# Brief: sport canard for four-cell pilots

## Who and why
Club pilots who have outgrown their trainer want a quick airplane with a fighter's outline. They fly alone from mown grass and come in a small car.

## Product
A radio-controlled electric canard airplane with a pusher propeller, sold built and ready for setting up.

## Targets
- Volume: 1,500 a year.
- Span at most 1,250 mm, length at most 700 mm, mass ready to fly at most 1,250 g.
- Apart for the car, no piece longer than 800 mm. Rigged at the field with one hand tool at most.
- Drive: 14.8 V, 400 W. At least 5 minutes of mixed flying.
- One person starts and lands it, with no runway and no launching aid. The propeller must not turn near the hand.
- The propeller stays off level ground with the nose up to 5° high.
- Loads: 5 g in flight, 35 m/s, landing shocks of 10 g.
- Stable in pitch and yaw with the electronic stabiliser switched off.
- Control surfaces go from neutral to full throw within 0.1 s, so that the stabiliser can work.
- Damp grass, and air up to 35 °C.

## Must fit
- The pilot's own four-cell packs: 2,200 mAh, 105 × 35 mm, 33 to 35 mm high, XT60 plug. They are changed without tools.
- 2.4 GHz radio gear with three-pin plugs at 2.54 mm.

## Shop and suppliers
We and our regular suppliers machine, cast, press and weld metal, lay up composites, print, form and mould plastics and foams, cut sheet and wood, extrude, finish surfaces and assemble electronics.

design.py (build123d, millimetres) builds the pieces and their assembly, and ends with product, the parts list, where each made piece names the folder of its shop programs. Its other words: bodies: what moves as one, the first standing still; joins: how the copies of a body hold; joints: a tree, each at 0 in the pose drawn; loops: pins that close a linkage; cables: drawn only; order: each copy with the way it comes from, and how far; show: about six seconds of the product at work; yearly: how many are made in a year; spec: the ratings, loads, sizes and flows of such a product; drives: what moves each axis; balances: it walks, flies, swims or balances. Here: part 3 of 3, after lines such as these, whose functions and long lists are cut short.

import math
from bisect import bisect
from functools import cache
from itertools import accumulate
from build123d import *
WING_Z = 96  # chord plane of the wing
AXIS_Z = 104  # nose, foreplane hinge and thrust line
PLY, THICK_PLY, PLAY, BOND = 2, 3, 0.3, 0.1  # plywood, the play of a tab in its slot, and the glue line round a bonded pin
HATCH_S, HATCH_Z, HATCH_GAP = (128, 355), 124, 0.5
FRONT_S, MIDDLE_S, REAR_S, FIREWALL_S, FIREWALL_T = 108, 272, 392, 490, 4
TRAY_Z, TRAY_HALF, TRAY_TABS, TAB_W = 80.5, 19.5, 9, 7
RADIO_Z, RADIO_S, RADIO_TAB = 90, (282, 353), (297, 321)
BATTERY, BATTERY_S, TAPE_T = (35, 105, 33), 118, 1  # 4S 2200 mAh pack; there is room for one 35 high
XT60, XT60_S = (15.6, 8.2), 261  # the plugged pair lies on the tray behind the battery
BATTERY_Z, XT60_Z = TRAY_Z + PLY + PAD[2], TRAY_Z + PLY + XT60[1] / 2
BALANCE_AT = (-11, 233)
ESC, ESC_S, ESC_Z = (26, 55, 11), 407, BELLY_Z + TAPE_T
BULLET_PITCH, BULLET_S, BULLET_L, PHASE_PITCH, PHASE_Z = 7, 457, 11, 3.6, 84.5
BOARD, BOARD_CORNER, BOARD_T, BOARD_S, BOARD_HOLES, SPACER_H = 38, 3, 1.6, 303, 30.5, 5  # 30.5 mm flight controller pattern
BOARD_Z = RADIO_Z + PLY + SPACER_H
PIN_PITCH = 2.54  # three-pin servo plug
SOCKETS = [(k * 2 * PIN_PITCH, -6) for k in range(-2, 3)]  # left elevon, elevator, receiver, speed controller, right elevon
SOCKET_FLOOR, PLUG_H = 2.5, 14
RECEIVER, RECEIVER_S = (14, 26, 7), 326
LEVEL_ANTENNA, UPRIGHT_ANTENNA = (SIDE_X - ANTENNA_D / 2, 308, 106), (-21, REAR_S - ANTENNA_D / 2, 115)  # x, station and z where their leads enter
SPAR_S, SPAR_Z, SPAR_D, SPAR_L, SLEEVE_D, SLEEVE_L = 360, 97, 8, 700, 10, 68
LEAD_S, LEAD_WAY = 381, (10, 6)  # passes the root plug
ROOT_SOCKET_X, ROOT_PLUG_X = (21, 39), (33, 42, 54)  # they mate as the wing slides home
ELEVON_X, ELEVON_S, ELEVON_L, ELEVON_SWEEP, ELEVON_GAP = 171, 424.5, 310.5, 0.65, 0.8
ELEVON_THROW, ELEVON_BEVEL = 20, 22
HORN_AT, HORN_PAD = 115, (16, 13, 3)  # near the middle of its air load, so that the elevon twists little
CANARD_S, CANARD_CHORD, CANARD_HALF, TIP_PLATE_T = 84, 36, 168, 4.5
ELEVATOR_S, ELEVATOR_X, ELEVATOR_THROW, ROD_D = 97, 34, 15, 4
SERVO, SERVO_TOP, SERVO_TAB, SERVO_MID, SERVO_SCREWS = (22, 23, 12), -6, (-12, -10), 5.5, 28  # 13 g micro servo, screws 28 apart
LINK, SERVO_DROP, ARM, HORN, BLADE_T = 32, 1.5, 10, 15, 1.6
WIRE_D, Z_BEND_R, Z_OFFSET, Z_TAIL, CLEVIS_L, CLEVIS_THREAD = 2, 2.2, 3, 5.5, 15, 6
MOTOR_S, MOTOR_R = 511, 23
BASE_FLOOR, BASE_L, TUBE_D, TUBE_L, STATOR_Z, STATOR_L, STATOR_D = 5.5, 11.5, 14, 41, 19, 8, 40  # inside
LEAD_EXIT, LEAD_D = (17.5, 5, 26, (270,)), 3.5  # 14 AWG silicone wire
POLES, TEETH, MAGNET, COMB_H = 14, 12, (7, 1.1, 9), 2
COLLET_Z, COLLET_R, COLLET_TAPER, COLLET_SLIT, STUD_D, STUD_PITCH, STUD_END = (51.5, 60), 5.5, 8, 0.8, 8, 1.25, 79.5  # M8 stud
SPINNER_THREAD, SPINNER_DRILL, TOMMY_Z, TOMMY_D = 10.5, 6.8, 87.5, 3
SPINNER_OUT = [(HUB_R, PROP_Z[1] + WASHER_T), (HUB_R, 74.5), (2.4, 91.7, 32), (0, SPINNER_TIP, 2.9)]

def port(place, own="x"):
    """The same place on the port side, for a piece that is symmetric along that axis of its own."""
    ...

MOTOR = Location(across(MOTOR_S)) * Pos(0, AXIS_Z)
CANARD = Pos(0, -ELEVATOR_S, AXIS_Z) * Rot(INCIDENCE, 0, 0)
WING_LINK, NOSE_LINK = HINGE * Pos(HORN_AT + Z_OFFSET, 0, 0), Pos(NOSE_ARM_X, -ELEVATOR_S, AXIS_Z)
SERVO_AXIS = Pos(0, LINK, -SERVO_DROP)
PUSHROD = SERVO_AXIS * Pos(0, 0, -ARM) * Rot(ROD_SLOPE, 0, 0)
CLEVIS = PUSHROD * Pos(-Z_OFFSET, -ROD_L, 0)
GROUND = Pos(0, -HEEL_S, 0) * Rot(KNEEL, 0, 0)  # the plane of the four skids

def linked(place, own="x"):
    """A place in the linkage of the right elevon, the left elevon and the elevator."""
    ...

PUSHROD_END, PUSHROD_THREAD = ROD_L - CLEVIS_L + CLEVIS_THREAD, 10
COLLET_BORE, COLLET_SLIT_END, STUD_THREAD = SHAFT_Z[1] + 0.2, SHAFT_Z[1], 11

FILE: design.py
# ---------------------------------------------------------------- the product

def copies(name, *numbers):
    return [f"{name}-{n}" for n in numbers]


def made(material, finish, *names):
    return {name: {"folder": name.lower().replace(" ", "_"), "material": material, "finish": finish} for name in names}


def bought(name, finish, material, grams, **more):
    return {"bought": name, "finish": finish, "material": material, "grams": grams, **more}


def thread(male, d, pitch, start, end):
    return [{"male": male, "d": d, "pitch": pitch, "from": start, "to": end}]


def point(place, x=0, y=0, z=0):
    return [round(v, 3) for v in (place * Pos(x, y, z)).position]


def way(place, x=0, y=0, z=0):
    return [round(v, 5) for v in (place * Pos(x, y, z)).position - place.position]


def put(names, direction=None, travel=30, **more):
    return {"put": [names] if isinstance(names, str) else names, **({"from": direction, "travel": travel} if direction else {}), **more}


def cable(d, colour, *stops):
    """A cable on the airframe through (x, station, z, direction)."""
    return {"d": d, "finish": f"{colour} rubber", "through": [["airframe", [x, -station, z], direction] for x, station, z, direction in stops]}


WHITE, NAVY, ORANGE, COPPER = "#f6f5f1 plastic", "#1f3058 plastic", "#ec862e plastic", "#b8622e anodised aluminium"
UP, DOWN, FORE, AFT, STARBOARD, PORT = [0, 0, 1], [0, 0, -1], [0, 1, 0], [0, -1, 0], [1, 0, 0], [-1, 0, 0]
SIDES = [(1, "Right", STARBOARD), (2, "Left", PORT)]
TONGUES = {1: "Winglet tongue-1", 2: "Left winglet tongue-1"}
SURFACES = [(1, "right elevon", WING_LINK, ELEVON_THROW), (2, "left elevon", port(WING_LINK), ELEVON_THROW), (3, "elevator", NOSE_LINK, ELEVATOR_THROW)]
SERVO_NAME = "13 g metal-gear servo 5 V, 0.2 N m, 0.12 s per 60 deg"
STATOR_NAME = "wound stator 4008, 12 teeth, 1400 rpm per volt with 14 poles, 14.8 V 400 W"
CARBON = ("#1a1a1a plastic", "carbon fibre")
POLE_NUMBERS = range(1, POLES + 1)

PIECES = {
    **made("foam", WHITE, "Lower shell", "Upper shell", "Nose shell", "Hatch", "Right wing", "Left wing", "Right wing cover", "Left wing cover", "Right elevon", "Left elevon"),
    **made("foam", NAVY, "Right winglet", "Left winglet"),
    **made("PETG", "#23262a plastic", "Canopy"),  # black sheet; the status lamp is read with the hatch off, when the battery is plugged in
    **made("ABS", WHITE, "Nose cone", "Tip socket", "Servo frame", "Servo hatch", "Belly frame", "Belly hatch", "Foreplane", "Elevator"),
    **made("ABS", "#3a3a3e plastic", "Nose ring"),
    **made("ABS", ORANGE, "Tip plate"),
    **made("PA6", WHITE, "Skid", "Horn", "Lever", "Wing lug"),
    **made("PA6", NAVY, "Winglet tongue", "Left winglet tongue"),
    **made("PA6-GF30", "#a3a3a0 plastic", "Propeller"),
    **made("plywood", "plywood", "Hatch frame", "Front former", "Middle former", "Rear former", "Battery tray", "Radio tray", "Side rib", "Firewall",
           "Root rib", "Keel", "Foreplane rib"),
    **made("free-cutting steel 11SMnPb30", "zinc steel", "Nose weight"),
    **made("mild steel S235", "blackened steel", "Rotor can"),
    **made("steel C45", "steel", "Motor shaft"),
    **made("steel C45", "zinc steel", "Pushrod"),
    **made("aluminium 6061-T6", "#e08a3c anodised aluminium", "Torque rod"),
    **made("aluminium 6061-T6", COPPER, "Motor base", "Bell", "Drive washer"),
    **made("aluminium 6061-T6", "#222222 anodised aluminium", "Cross mount", "Motor support"),

    **made("aluminium 6063-T6", "#96969a anodised aluminium", "Motor drum"),
    **made("aluminium 6061-T6", "aluminium", "Bearing tube", "Collet", "Prop washer", "Spinner"),
    **made("FR4", "green", "Flight controller"),
    "Hatch magnet": {"bought": "MAGNET 6x2"},
    "Nose screw": {"bought": "ISO4762 M3x6"},
    "Belly hatch screw": {"bought": "TAPPING 2.2x6.5"},
    "Wing washer": {"bought": "ISO7089 M3"},
    "Wing insert": {"bought": "INSERT M3x4"},
    "Wing screw": {"bought": "ISO4762 M3x6"},
    "Servo hatch screw": {"bought": "TAPPING 2.2x6.5"},
    # The nose screw, the screws and nuts of the servos and of the motor, and the set screw go in with removable thread-locking compound
    "Arm screw": {"bought": "ISO4762 M2x5"},
    "Servo screw": {"bought": "ISO4762 M2x8"},
    "Servo nut": {"bought": "ISO4032 M2"},
    "Clevis nut": {"bought": "ISO4032 M2"},
    "Mount screw": {"bought": "ISO4762 M3x8"},
    "Motor screw": {"bought": "ISO4762 M3x22"},
    "Support screw": {"bought": "ISO4762 M3x8"},
    "Support side screw": {"bought": "ISO7380 M2.5x8", "finish": "blackened steel"},
    "Set screw": {"bought": "ISO4026 M3x6"},
    "Circlip": {"bought": "DIN6799 4"},
    "Bearing outer ring": {"bought": "BEARING 685"},
    "Bearing inner ring": {"bought": "BEARING 685"},
    "Board screw": {"bought": "ISO4762 M3x5"},
    "Board nut": {"bought": "ISO10511 M3"},
    "Blind nut": bought("M3 blind nut", "zinc steel", "steel", 0.6, threads=thread(False, 3, 0.5, [0, 0, -0.8], [0, 0, FIREWALL_T - 0.2])),  # drawn without its prongs
    "Keel nut": bought("M3 blind nut, short", "zinc steel", "steel", 0.5, threads=thread(False, 3, 0.5, [0, 0, -0.8], [0, 0, THICK_PLY - 0.2])),  # drawn without its prongs
    "Clevis pin": bought("grooved snap-in clevis pin 1.5 x 5", "steel", "steel", 0.06),
    "Battery bumper": bought("self-adhesive EVA foam pad 30 x 32 x 8", "grey foam", "foam", 0.6),
    "Lever pin": bought("slotted spring pin ISO 8752 1.5 x 8", "blackened steel", "spring steel", 0.07),
    "Elevator pin": bought("slotted spring pin ISO 8752 1.5 x 16", "blackened steel", "spring steel", 0.14),
    "Grommet": bought("oval grommet 16 x 8", "black rubber", "rubber", 0.3),
    "Lead sleeve": bought("silicone sleeve for three leads, 7 long", "black rubber", "silicone", 0.15),
    "Antenna": bought("2.4 GHz sleeve antenna 2 x 31 on a coaxial lead", "#303030 plastic", "copper", 0.3),
    "Main spar": bought("carbon tube 8 x 6 x 700", *CARBON, 24),
    "Spar sleeve": bought("carbon tube 10 x 8.1 x 68", *CARBON, 2.9),
    "Wing pin": bought("carbon rod 4 x 54, pointed", *CARBON, 1),
    "Foreplane spar": bought("carbon rod 3 x 340", *CARBON, 3.7),
    "Bush": bought("flanged polymer plain bearing 4 x 5.5 x 6", "#555555 plastic", "PA6", 0.15),
    "Hinge fork": bought("pinned nylon hinge point 3 x 22", WHITE, "PA6", 0.1),
    "Hinge tongue": bought("pinned nylon hinge point 3 x 22", WHITE, "PA6", 0.1),
    "Servo case": bought(SERVO_NAME, "#202024 plastic", "PA6", 12),
    "Servo output": bought(SERVO_NAME, "brass", "brass", 1, threads=thread(False, 2, 0.4, [0, 0, 0], [-5.5, 0, 0])),
    "Servo arm": bought("splined servo arm, 20 teeth, 10 mm", WHITE, "PA6", 0.2),
    "Clevis": bought("M2 nylon clevis", WHITE, "PA6", 0.25, threads=thread(False, 2, 0.4, [0, CLEVIS_L, 0], [0, CLEVIS_L - CLEVIS_THREAD - 1, 0])),
    "Stator core": bought(STATOR_NAME, "steel", "steel", 33),
    "Stator winding": bought(STATOR_NAME, "copper", "copper", 17),
    "Rotor magnet": bought("N45SH arc magnet 7 x 1.1 x 9", "nickel", "neodymium", 0.5),
    "Shim": bought("brass shim washer 5 x 6.8 x 0.5", "brass", "brass", 0.07),
    "Battery": bought("lithium-polymer battery 4S 14.8 V 2200 mAh 30C", "#2456a8 plastic", "lithium-polymer cells", 225),
    "Battery pad": bought("self-adhesive hook-and-loop pad 30 x 65 x 3", "black fabric", "fabric", 1.4),
    "Battery strap": bought("hook-and-loop strap 20 wide", "black fabric", "fabric", 2),
    "Power socket": bought("XT60 male connector 60 A on the speed controller's leads", "#e8b81c plastic", "PA6", 3.4),
    "Battery plug": bought("XT60 female plug 60 A", "#e8b81c plastic", "PA6", 3.4),
    "Balance plug": bought("JST-XH five-pin balance plug", WHITE, "PA6", 0.5),
    "Speed controller": bought("brushless speed controller 40 A 4S with 5 V 3 A regulator, low-voltage cut-off and heat sink", "#b02020 plastic", "circuit board", 36),
    "Controller tape": bought("double-sided foam tape 22 x 45", "grey foam", "foam", 0.2),
    "Bullet plug": bought("insulated 3.5 mm bullet plug 45 A", "#202024 plastic", "brass", 0.8),
    "Board spacer": bought("brass standoff M3 x 5 with a 6 mm stud", "brass", "brass", 0.8,
                           threads=[*thread(False, 3, 0.5, [0, 0, SPACER_H], [0, 0, 1]), *thread(True, 3, 0.5, [0, 0, 0], [0, 0, -6])]),
    # Each of these four has three separate contacts; drawn as one solid
    "Root socket": bought("keyed three-pin wing socket 2.54 mm 3 A with a lead-in", "#202024 plastic", "brass pins in nylon", 1),
    "Root plug": bought("keyed three-pin wing plug 2.54 mm 3 A", "#202024 plastic", "brass contacts in nylon", 0.9),
    "Servo socket": bought("keyed three-pin header 2.54 mm 3 A", "#202024 plastic", "brass pins in nylon", 0.3),
    "Servo plug": bought("keyed three-pin servo plug 2.54 mm 3 A", "#202024 plastic", "brass contacts in nylon", 0.4),
    "Receiver": bought("2.4 GHz serial receiver 5 V with failsafe and two antennas", "#303030 plastic", "circuit board", 4),
    "Receiver tape": bought("double-sided foam tape 12 x 22", "grey foam", "foam", 0.1),
}
# Rotor and propeller are balanced to G6.3 once they are built, with compound in the bell; it is not drawn
# The propeller turns anticlockwise as seen from behind, so its drag tightens the spinner on this right-hand thread
PIECES["Collet"]["threads"] = thread(True, STUD_D, STUD_PITCH, [0, 0, STUD_END], [0, 0, STUD_END - STUD_THREAD])
PIECES["Spinner"]["threads"] = thread(False, STUD_D, STUD_PITCH, [0, 0, SPINNER_OUT[0][1]], [0, 0, SPINNER_OUT[0][1] + SPINNER_THREAD])
PIECES["Pushrod"]["threads"] = thread(True, 2, 0.4, [-Z_OFFSET, -PUSHROD_END, 0], [-Z_OFFSET, PUSHROD_THREAD - PUSHROD_END, 0])

BODIES = {
    "airframe": ["Lower shell-1"],
    "right elevon": ["Right elevon-1", "Horn-1", *copies("Hinge tongue", 1, 2, 3)],
    "left elevon": ["Left elevon-1", "Horn-2", *copies("Hinge tongue", 4, 5, 6)],
    "elevator": ["Torque rod-1", "Elevator-1", "Elevator-2", "Lever-1", "Lever pin-1", "Elevator pin-1", "Elevator pin-2"],
    **{f"{name} servo": [f"Servo output-{n}", f"Servo arm-{n}", f"Arm screw-{n}"] for n, name, _, _ in SURFACES},
    **{f"{name} pushrod": [f"Pushrod-{n}", f"Clevis-{n}", f"Clevis nut-{n}", f"Clevis pin-{n}"] for n, name, _, _ in SURFACES},
    "propeller": ["Motor shaft-1", "Bell-1", "Set screw-1", "Rotor can-1", *copies("Rotor magnet", *POLE_NUMBERS), *copies("Bearing inner ring", 1, 2), "Shim-1", "Shim-2", "Circlip-1",
                  "Collet-1", "Drive washer-1", "Propeller-1", "Prop washer-1", "Spinner-1"],
}

BONDED = {
    "Lower shell-1": ["Upper shell-1", *copies("Skid", 1, 2, 3, 4), "Front former-1", "Middle former-1", "Rear former-1", "Firewall-1", "Spar sleeve-1", "Belly frame-1", "Battery tray-1"],
    "Upper shell-1": ["Front former-1", "Rear former-1", "Firewall-1", "Hatch magnet-3", "Hatch magnet-4"],
    "Hatch-1": ["Canopy-1", "Hatch frame-1"],
    "Hatch frame-1": ["Hatch magnet-1", "Hatch magnet-2"],
    "Nose ring-1": ["Nose cone-1", "Nose weight-1", "Nose shell-1"],
    "Front former-1": ["Battery tray-1", "Keel-1", "Foreplane rib-1", "Foreplane rib-2", "Battery bumper-1"],
    "Middle former-1": ["Battery tray-1", "Side rib-1", "Side rib-2"],
    "Battery tray-1": ["Battery pad-1"],
    "Controller tape-1": ["Belly hatch-1", "Speed controller-1"],
    "Receiver tape-1": ["Radio tray-1", "Receiver-1"],
    "Foreplane spar-1": ["Keel-1", "Foreplane rib-1", "Foreplane rib-2", "Foreplane-1", "Foreplane-2"],
    "Torque rod-1": ["Elevator-1", "Elevator-2"],
    "Keel-1": ["Keel nut-1"],
    "Firewall-1": copies("Blind nut", 1, 2, 3, 4),
    "Motor base-1": ["Lead sleeve-1", "Bearing tube-1"],  # a press fit would close the front bearing's seat
    "Bearing tube-1": ["Stator core-1"],
    "Rotor can-1": ["Bell-1", *copies("Rotor magnet", *POLE_NUMBERS)],
    "Antenna-1": ["Side rib-1"],
    "Antenna-2": ["Rear former-1"],
}
for n, side, _ in SIDES:
    hinges = range(3 * n - 2, 3 * n + 1)
    BONDED |= {
        f"Side rib-{n}": ["Radio tray-1", "Front former-1", "Rear former-1", "Firewall-1", "Spar sleeve-1", "Lower shell-1", f"Root socket-{n}"],
        f"Foreplane-{n}": [f"Tip plate-{n}", f"Bush-{n}"],
        f"Foreplane rib-{n}": [f"Bush-{n}"],
        f"{side} wing-1": [f"{side} wing cover-1", f"Root rib-{n}", f"Wing pin-{n}", f"Wing lug-{n}", f"Tip socket-{n}", f"Root plug-{n}", *copies("Hinge fork", *hinges)],
        f"{side} wing cover-1": [f"Servo frame-{n}", f"Wing lug-{n}"],
        f"{side} elevon-1": [f"Horn-{n}", *copies("Hinge tongue", *hinges)],
        f"{side} winglet-1": [TONGUES[n]],
    }
JOINS = [
    *([a, b, "glue"] for a, others in BONDED.items() for b in others),
    *([f"Hatch magnet-{n}", f"Hatch magnet-{n + 2}", "magnet"] for n in (1, 2)),
    *([TONGUES[n], f"Tip socket-{n}", "snap"] for n in (1, 2)),
    *([f"Wing insert-{n}", f"Wing lug-{n}", "press"] for n in (1, 2)),
    *([f"Clevis pin-{n}", f"Clevis-{n}", "snap"] for n in (1, 2, 3)),
    *([f"Bullet plug-{n}", "Speed controller-1", "press"] for n in (1, 2, 3)),  # sprung contacts that unplug by hand
    *([f"Servo socket-{n}", "Flight controller-1", "solder"] for n in range(1, 6)),
    *([f"Servo plug-{n}", f"Servo socket-{n}", "press"] for n in range(1, 6)),  # sprung contacts that unplug by hand
    *([f"Bearing outer ring-{n}", "Bearing tube-1", "press"] for n in (1, 2)),
    *([f"Bearing inner ring-{n}", "Motor shaft-1", "press"] for n in (1, 2)),  # a push fit between the shims, so that the rotor comes out
    *([f"Root plug-{n}", f"Root socket-{n}", "press"] for n in (1, 2)),  # sprung contacts that unplug as the wing is drawn off
    *([pin, "Torque rod-1", "press"] for pin in ("Lever pin-1", "Elevator pin-1", "Elevator pin-2")),
    ["Circlip-1", "Motor shaft-1", "snap"],
    ["Collet-1", "Motor shaft-1", "clamp"],  # closed by its cone, not by a screw across the slit: 2.5 N m on the spinner presses the jaws with 5 kN and holds 1.9 N m
    ["Battery plug-1", "Power socket-1", "press"],  # sprung contacts that unplug by hand
    ["Battery strap-1", "Battery-1", "tie"],  # it closes on itself with hooks and loops; drawn as a closed band
    ["Battery strap-1", "Battery tray-1", "tie"],
    ["Balance plug-1", "Battery tray-1", "rests"],
    ["Power socket-1", "Battery tray-1", "rests"],
]

# A positive angle puts a trailing edge down. The radio limits the throws.
# A servo turns 60 degrees each way and uses 32 of them; its hinge and the pushrod's follow the linkage and are listed without a range
JOINTS = [{"name": "propeller", "type": "hinge", "on": "airframe", "moves": "propeller", "at": point(MOTOR, z=TUBE_L / 2), "axis": AFT}]
LOOPS = []
for n, name, link, throw in SURFACES:
    axis = way(link, x=1)
    JOINTS += [
        {"name": name, "type": "hinge", "on": "airframe", "moves": name, "at": point(link), "axis": axis, "range": [-throw, throw]},
        {"name": f"{name} servo", "type": "hinge", "on": "airframe", "moves": f"{name} servo", "at": point(link * SERVO_AXIS), "axis": axis},
        {"name": f"{name} pushrod", "type": "hinge", "on": f"{name} servo", "moves": f"{name} pushrod", "at": point(link * PUSHROD), "axis": axis},
    ]
    LOOPS.append({"between": [f"{name} pushrod", name], "at": point(linked(CLEVIS)[n - 1]), "axis": axis})

# The linkage gears each servo down by 1.5. The motor gives 6.8 mN m an ampere: 27 A rated, 36 A for a burst.
DRIVES = [{"joint": "propeller", "by": ["Stator core-1", "Rotor can-1"], "rated": 0.18, "peak": 0.24, "speed": 108000},
          *({"joint": name, "by": [f"Servo case-{n}", f"Servo output-{n}"], "rated": 0.15, "peak": 0.3, "speed": 330} for n, name, _, _ in SURFACES)]


def linkage_steps(n):
    """The servo arm is threaded on the Z-bend; the clevis is screwed on to length and locked."""
    aft = way(linked(CLEVIS)[n - 1], y=-1)
    return {"group": f"linkage {n}", "steps": [put(f"Pushrod-{n}"), put(f"Servo arm-{n}", along=f"Pushrod-{n}"), put(f"Clevis nut-{n}", aft, 12), put(f"Clevis-{n}", aft, 12)]}


def servo_steps(n, out):
    back = [-v for v in out]
    return [put([f"Servo case-{n}", f"Servo output-{n}"], out, 40), put(copies("Servo screw", n, n + 3), out, 20), put(copies("Servo nut", n, n + 3), back, 20),
            put(f"@linkage {n}", out, 12), put(f"Arm screw-{n}", out, 12)]


def wing_steps(n, side, outboard):
    link, hinges, inboard = SURFACES[n - 1][2], range(3 * n - 2, 3 * n + 1), [-v for v in outboard]
    out, aft = way(link, x=outboard[0]), way(link, y=-1)
    return [
        linkage_steps(n),
        {"group": f"servo {n}", "steps": [put(f"Servo hatch-{n}"), *servo_steps(n, out)]},
        {"group": f"elevon {n}", "steps": [
            put(f"{side} elevon-1"), put(f"Horn-{n}", DOWN, 10), put([*copies("Hinge fork", *hinges), *copies("Hinge tongue", *hinges)], way(link, y=1), 15)]},
        {"group": f"lug {n}", "steps": [put(f"Wing lug-{n}"), put(f"Wing insert-{n}", UP, 10)]},
        {"group": f"winglet {n}", "steps": [put(f"{side} winglet-1"), put(TONGUES[n], DOWN, 30)]},
        {"group": f"wing {n}", "steps": [
            put(f"{side} wing-1"), put([f"Root rib-{n}", f"Tip socket-{n}"], DOWN, 25), put(f"{side} wing cover-1", DOWN, 25), put(f"Wing pin-{n}", inboard, 45),
            put(f"@lug {n}", inboard, 45), put(f"Servo frame-{n}", DOWN, 15), put(f"@servo {n}", DOWN, 25), put(copies("Servo hatch screw", n, n + 2), DOWN, 15),
            put(f"Root plug-{n}", inboard, 25), put(f"@elevon {n}", aft, 25), put(f"Clevis pin-{n}", out, 10)]},
    ]


ORDER = [
    linkage_steps(3),
    {"group": "foreplane", "steps": [
        put("Keel-1"), put("Keel nut-1", PORT, 10), *servo_steps(3, STARBOARD), put("Foreplane spar-1", STARBOARD, 180), put("Lever-1", AFT, 30),
        put("Clevis pin-3", STARBOARD, 10), put("Torque rod-1", STARBOARD, 180),
        put("Lever pin-1", AFT, 20),
        *(put(f"{name}-{n}", outboard, 180) for n, _, outboard in SIDES for name in ("Bush", "Foreplane rib")),
        put(copies("Elevator pin", 1, 2), way(CANARD, y=-1), 20), put(copies("Elevator", 1, 2), way(CANARD, y=-1), 20),
        *(put(f"{name}-{n}", outboard, 180) for n, _, outboard in SIDES for name in ("Foreplane", "Tip plate"))]},
    {"group": "board", "steps": [put("Flight controller-1"), put(copies("Servo socket", 1, 2, 3, 4, 5), UP, 10)]},
    {"group": "belly", "steps": [put("Belly hatch-1"), put("Controller tape-1", UP, 10), put("Speed controller-1", UP, 10)]},
    {"group": "firewall", "steps": [put("Firewall-1"), put(copies("Blind nut", 1, 2, 3, 4), FORE, 10), put("Grommet-1", FORE, 10)]},
    {"group": "frame", "steps": [
        put("Radio tray-1"), put(copies("Board spacer", 1, 2, 3, 4), UP, 10), put(copies("Board nut", 1, 2, 3, 4), DOWN, 10), put("Receiver tape-1", UP, 10),
        put("Receiver-1", UP, 10), put("@board", UP, 10), put(copies("Board screw", 1, 2, 3, 4), UP, 20), put("Side rib-1", STARBOARD, 10), put("Side rib-2", PORT, 10),
        put("Spar sleeve-1", STARBOARD, 70), *(put(f"Root socket-{n}", outboard, 15) for n, _, outboard in SIDES), put("Rear former-1", AFT, 110), put("@firewall", AFT, 10),
        put("Middle former-1", FORE, 175), put("Battery tray-1", FORE, 10),
        put(["Battery pad-1", "Antenna-1", "Antenna-2"], UP, 50), put("Front former-1", FORE, 10), put("Battery bumper-1", AFT, 10), put("@foreplane", FORE, 10)]},
    {"group": "nose", "steps": [put("Nose ring-1"), put("Nose weight-1", FORE, 10), put("Nose cone-1", FORE, 30), put("Nose shell-1", AFT, 15)]},
    {"group": "rotor", "steps": [
        put("Rotor can-1"), put("Bell-1", AFT, 20), put(copies("Rotor magnet", *POLE_NUMBERS), FORE, 20), put("Motor shaft-1", AFT, 60),
        put("Set screw-1", STARBOARD, 20), put("Shim-2", FORE, 50)]},
    {"group": "motor", "steps": [
        put("Motor base-1"), put("Lead sleeve-1", AFT, 15), put("Bearing tube-1", AFT, 15),
        put(["Bearing outer ring-1", "Bearing inner ring-1"], FORE, 10), put(["Bearing outer ring-2", "Bearing inner ring-2"], AFT, 10),
        put(["Stator core-1", "Stator winding-1"], AFT, 30), put("@rotor", AFT, 50), put("Shim-1", FORE, 10), put("Circlip-1", PORT, 10), put("Motor drum-1", FORE, 10),
        put("Cross mount-1", FORE, 10), put(copies("Motor screw", 1, 2, 3, 4), FORE, 25), put("Motor support-1", STARBOARD, 15), put("Motor support-2", PORT, 15),
        put(copies("Support screw", 1, 2), FORE, 15), put("Support side screw-1", STARBOARD, 15), put("Support side screw-2", PORT, 15)]},
    {"group": "hatch", "steps": [put("Hatch-1"), put("Hatch frame-1", DOWN, 10), put(copies("Hatch magnet", 1, 2), DOWN, 10), put("Canopy-1", UP, 15)]},
    *(step for side in SIDES for step in wing_steps(*side)),
    # All leads are laid and plugged while the lower shell is open
    put("Lower shell-1"), put("Belly frame-1", DOWN, 85), put("@belly", DOWN, 95), put(copies("Belly hatch screw", 1, 2, 3, 4), DOWN, 85), put("@frame", UP, 60),
    put("Power socket-1", UP, 60), put("@motor", AFT, 20), put(copies("Mount screw", 1, 2, 3, 4), AFT, 70), put(copies("Bullet plug", 1, 2, 3), UP, 50),
    put(copies("Servo plug", 1, 2, 3, 4, 5), UP, 40), put("Upper shell-1", UP, 60), put(copies("Hatch magnet", 3, 4), UP, 30), put(copies("Skid", 1, 2, 3, 4), way(GROUND, z=-1), 10),
    put("@nose", FORE, 70), put("Nose screw-1", STARBOARD, 30),
    put("Main spar-1", STARBOARD, 400),
    *(put(f"@wing {n}", outboard, 330) for n, _, outboard in SIDES), put(copies("Wing washer", 1, 2), DOWN, 30), put(copies("Wing screw", 1, 2), DOWN, 30),
    *(put(f"@winglet {n}", outboard, 30) for n, _, outboard in SIDES),
    *(put(f"{name}-1", AFT, 30) for name in ("Collet", "Drive washer", "Propeller", "Prop washer", "Spinner")),
    put("Battery-1", path=[[0, 0, 2], [0, -22, 0], [0, 0, 60]]), put("Battery strap-1", in_place="tied"), put("Battery plug-1", path=[[0, 10, 0], [0, 0, 50]]), put("Balance plug-1", UP, 60),
    put("@hatch", turn={"at": [0, -HATCH_S[0], HATCH_Z + 10], "axis": STARBOARD, "angle": -5}, path=[[0, -14, 1.2], [0, 0, 30]]),
]

# Supply rails
#   14.8 V, 30 A (66 A at most): battery, XT60 plug and socket, the speed controller's own 14 AWG pair along the floor, speed controller (40 A). Pulling the plug is the hard stop.
#     As in all such models there is no fuse, which would take the controls down with the motor: the speed controller limits the current, cuts the motor at 3.3 V a cell and leaves the servos alive.
#   Three phases, 27 A: speed controller, bullet plugs, 14 AWG leads through the grommet and the sleeve in the base, stator. Sensorless; it brakes electrically.
#   5 V, 3 A: regulator in the speed controller, three-core lead with the throttle signal, flight controller J4. From there the left elevon servo (J1), the elevator
#     servo (J2) and the right elevon servo (J5), 0.8 A each at stall, and the receiver (J3, 0.1 A, serial signal). Each elevon's lead passes a plug and socket at the wing root.
#   3.3 V, 50 mA: regulator on the flight controller, for its microcontroller and gyroscope. Throttle cut and failsafe stop the motor through J4, and it arms only at low throttle.
#     For a hand launch it keeps the motor stopped until 0.5 s after its accelerometer has felt the throw, when the airplane is 4 m from the hand.
PLUG_TOP, PLUG_S = BOARD_Z + BOARD_T + SOCKET_FLOOR + PLUG_H, BOARD_S - SOCKETS[0][1]
CORE_D, FLOOR_LEAD_Z, DECK_LEAD_Z, LEAD_BEND = 1.2, TRAY_Z + 1, WING_Z + 12, 3 * LEAD_D  # the cores of a servo lead are 26 AWG
BATTERY_END, BATTERY_LEAD_Z, WING_SERVO_X = BATTERY_S + BATTERY[1], BATTERY_Z + 19, ELEVON_X + HORN_AT + Z_OFFSET + SERVO_TOP - SERVO[0]


def lead(socket, signal, *stops):
    """A flat lead of signal, 5 V and ground, which arches over from its last stop into that plug of the flight controller."""
    x, side = SOCKETS[socket][0], 1 if stops[-1][1] > PLUG_S else -1
    arch = [(x, PLUG_S + side * 12, PLUG_TOP, UP), (x, PLUG_S + side * 6.5, PLUG_TOP + 5.5, [0, side, 0])]
    for k, colour in ((1, signal), (0, "red"), (-1, "black")):
        beside = [(out, station + k * CORE_D * heading[2], z + k * CORE_D * (heading[1] or abs(heading[0])), heading) for out, station, z, heading in (*stops, *arch)]
        yield cable(CORE_D, colour, *beside, (x, PLUG_S - k * PIN_PITCH, PLUG_TOP, DOWN))


def wing_lead(side):
    """The three cores from an elevon's servo to its root plug."""
    for k, colour in ((1, "orange"), (0, "red"), (-1, "black")):
        yield cable(CORE_D, colour, *((side * x, LEAD_S + k * PIN_PITCH, WING_Z, [-side, 0, 0]) for x in (WING_SERVO_X, 110, ROOT_PLUG_X[2])))


def phase_lead(k):
    """It arches up under the deck on its way to the grommet: 85 mm of lead over 32, the slack for lowering the belly hatch."""
    x, top, down = k * BULLET_PITCH, WING_Z + 20, BULLET_S + 2 * LEAD_BEND
    return [(x, BULLET_S, ESC_Z + ESC[2] + BULLET_L, UP), (x, BULLET_S, top, UP), (x, BULLET_S + LEAD_BEND, top + LEAD_BEND, AFT), (x, down, top, DOWN),
            (k * PHASE_PITCH, down, PHASE_Z + LEAD_BEND, DOWN), *((k * PHASE_PITCH, station, PHASE_Z, AFT) for station in (down + LEAD_BEND, FIREWALL_S + 6)),
            *((k * PHASE_PITCH, MOTOR_S + z, AXIS_Z - math.sqrt(LEAD_EXIT[0] ** 2 - (k * PHASE_PITCH) ** 2), AFT) for z in (0, STATOR_Z - 3.6))]


CABLES = [
    *(cable(LEAD_D, colour, (x, BATTERY_END, BATTERY_LEAD_Z, AFT), (x, XT60_S - 17, XT60_Z, AFT)) for x, colour in ((3.6, "red"), (-3.6, "black"))),
    # Unplugged, the socket follows its leads aft under the radio tray, and comes out with the speed controller
    *(cable(LEAD_D, colour, (x, XT60_S + 7, XT60_Z, AFT), (x, MIDDLE_S + PLY, XT60_Z, AFT), (x, BOARD_S, FLOOR_LEAD_Z, AFT), (x, SPAR_S, FLOOR_LEAD_Z, AFT),
            *((x, station, ESC_Z + ESC[2] / 2, AFT) for station in (REAR_S - 2, ESC_S))) for x, colour in ((3.6, "red"), (-3.6, "black"))),
    cable(1.4, "white", (BALANCE_AT[0], BATTERY_END, BATTERY_LEAD_Z, AFT), (BALANCE_AT[0], BALANCE_AT[1] - 4, BATTERY_LEAD_Z - 7, DOWN), (BALANCE_AT[0], BALANCE_AT[1] + 3, TRAY_Z + PLY + 4.2, DOWN)),
    *(cable(LEAD_D, colour, *phase_lead(k)) for k, colour in ((-1, "red"), (0, "black"), (1, "blue"))),
    # The throttle lead doubles back over the speed controller, for the same slack
    *lead(3, "white", (8, ESC_S, ESC_Z + 8.5, FORE), (8, ESC_S - 6, ESC_Z + 14, UP), (8, ESC_S, DECK_LEAD_Z - 11, AFT), (8, ESC_S + 28, DECK_LEAD_Z - 11, AFT),
          (8, ESC_S + 33.5, DECK_LEAD_Z - 5.5, UP), (8, ESC_S + 28, DECK_LEAD_Z, FORE), (SOCKETS[3][0], SPAR_S + 10, DECK_LEAD_Z, FORE), (SOCKETS[3][0], RECEIVER_S + 2, DECK_LEAD_Z, FORE)),
    *lead(2, "white", (0, RECEIVER_S + 2, RADIO_Z + 10, UP)),
    *wing_lead(1), *wing_lead(-1),
    *(core for x, heading, k in ((1, PORT, 4), (-1, STARBOARD, 0))
      for core in lead(k, "orange", (x * ROOT_SOCKET_X[0], LEAD_S, WING_Z, heading), (x * 14, SPAR_S + 8, DECK_LEAD_Z - 1, FORE), (SOCKETS[k][0], RECEIVER_S + 2, DECK_LEAD_Z, FORE))),
    *lead(1, "orange", (-13, ELEVATOR_S - LINK + SERVO[1] / 2 - SERVO_MID, AXIS_Z - 4.5, AFT), (-13, CANARD_S + 4, AXIS_Z - 6.5, AFT), (-13, ELEVATOR_S + 1, AXIS_Z - 6.5, AFT),
          (-18, FRONT_S, AXIS_Z, AFT), (-20.5, BATTERY_S + 2, AXIS_Z, AFT), (-20.5, BATTERY_END + 5, AXIS_Z, AFT), (-10, MIDDLE_S, DECK_LEAD_Z - 1, AFT), (SOCKETS[1][0], PLUG_S - 19, DECK_LEAD_Z, AFT)),
    # The two antennas lie at right angles
    cable(1, "grey", (4, RECEIVER_S + 12, RADIO_Z + 10, UP), (10, RECEIVER_S + 11, LEVEL_ANTENNA[2] - 1.5, STARBOARD), (*LEVEL_ANTENNA, FORE)),
    cable(1, "grey", (-4, RECEIVER_S + 18, RADIO_Z + 10, UP), (-4, SPAR_S, WING_Z + 15, AFT), (-17, LEAD_S, WING_Z + 24, AFT), (*UPRIGHT_ANTENNA, DOWN)),
]

product = {
    "name": "Canard pusher RC airplane",
    "yearly": 1500,
    "pieces": PIECES,
    "bodies": BODIES,
    "joins": JOINS,
    "joints": JOINTS,
    "loops": LOOPS,
    "drives": DRIVES,
    "cables": CABLES,
    "order": ORDER,
    "balances": True,  # it flies; on the ground it kneels on its four skids
    "show": [{"move": {"elevator": 15, "right elevon": -20, "left elevon": -20}, "seconds": 0.7},
             {"move": {"elevator": -15, "right elevon": 20, "left elevon": 20}, "seconds": 1},
             {"move": {"elevator": 0, "right elevon": -20, "left elevon": 20}, "seconds": 0.8},
             {"move": {"right elevon": 20, "left elevon": -20}, "seconds": 0.8},
             {"move": {"right elevon": 0, "left elevon": 0, "propeller": 360}, "seconds": 0.7},
             {"move": {"propeller": 2880, "elevator": 5}, "seconds": 2, "steady": True}],
    # It balances at the finger hollows of the grip, 8% of the mean chord ahead of its neutral point at station 320.
    "spec": {"grams": 1000, "size": [1120, 604, None], "volts": 14.8, "watts": 400},
}
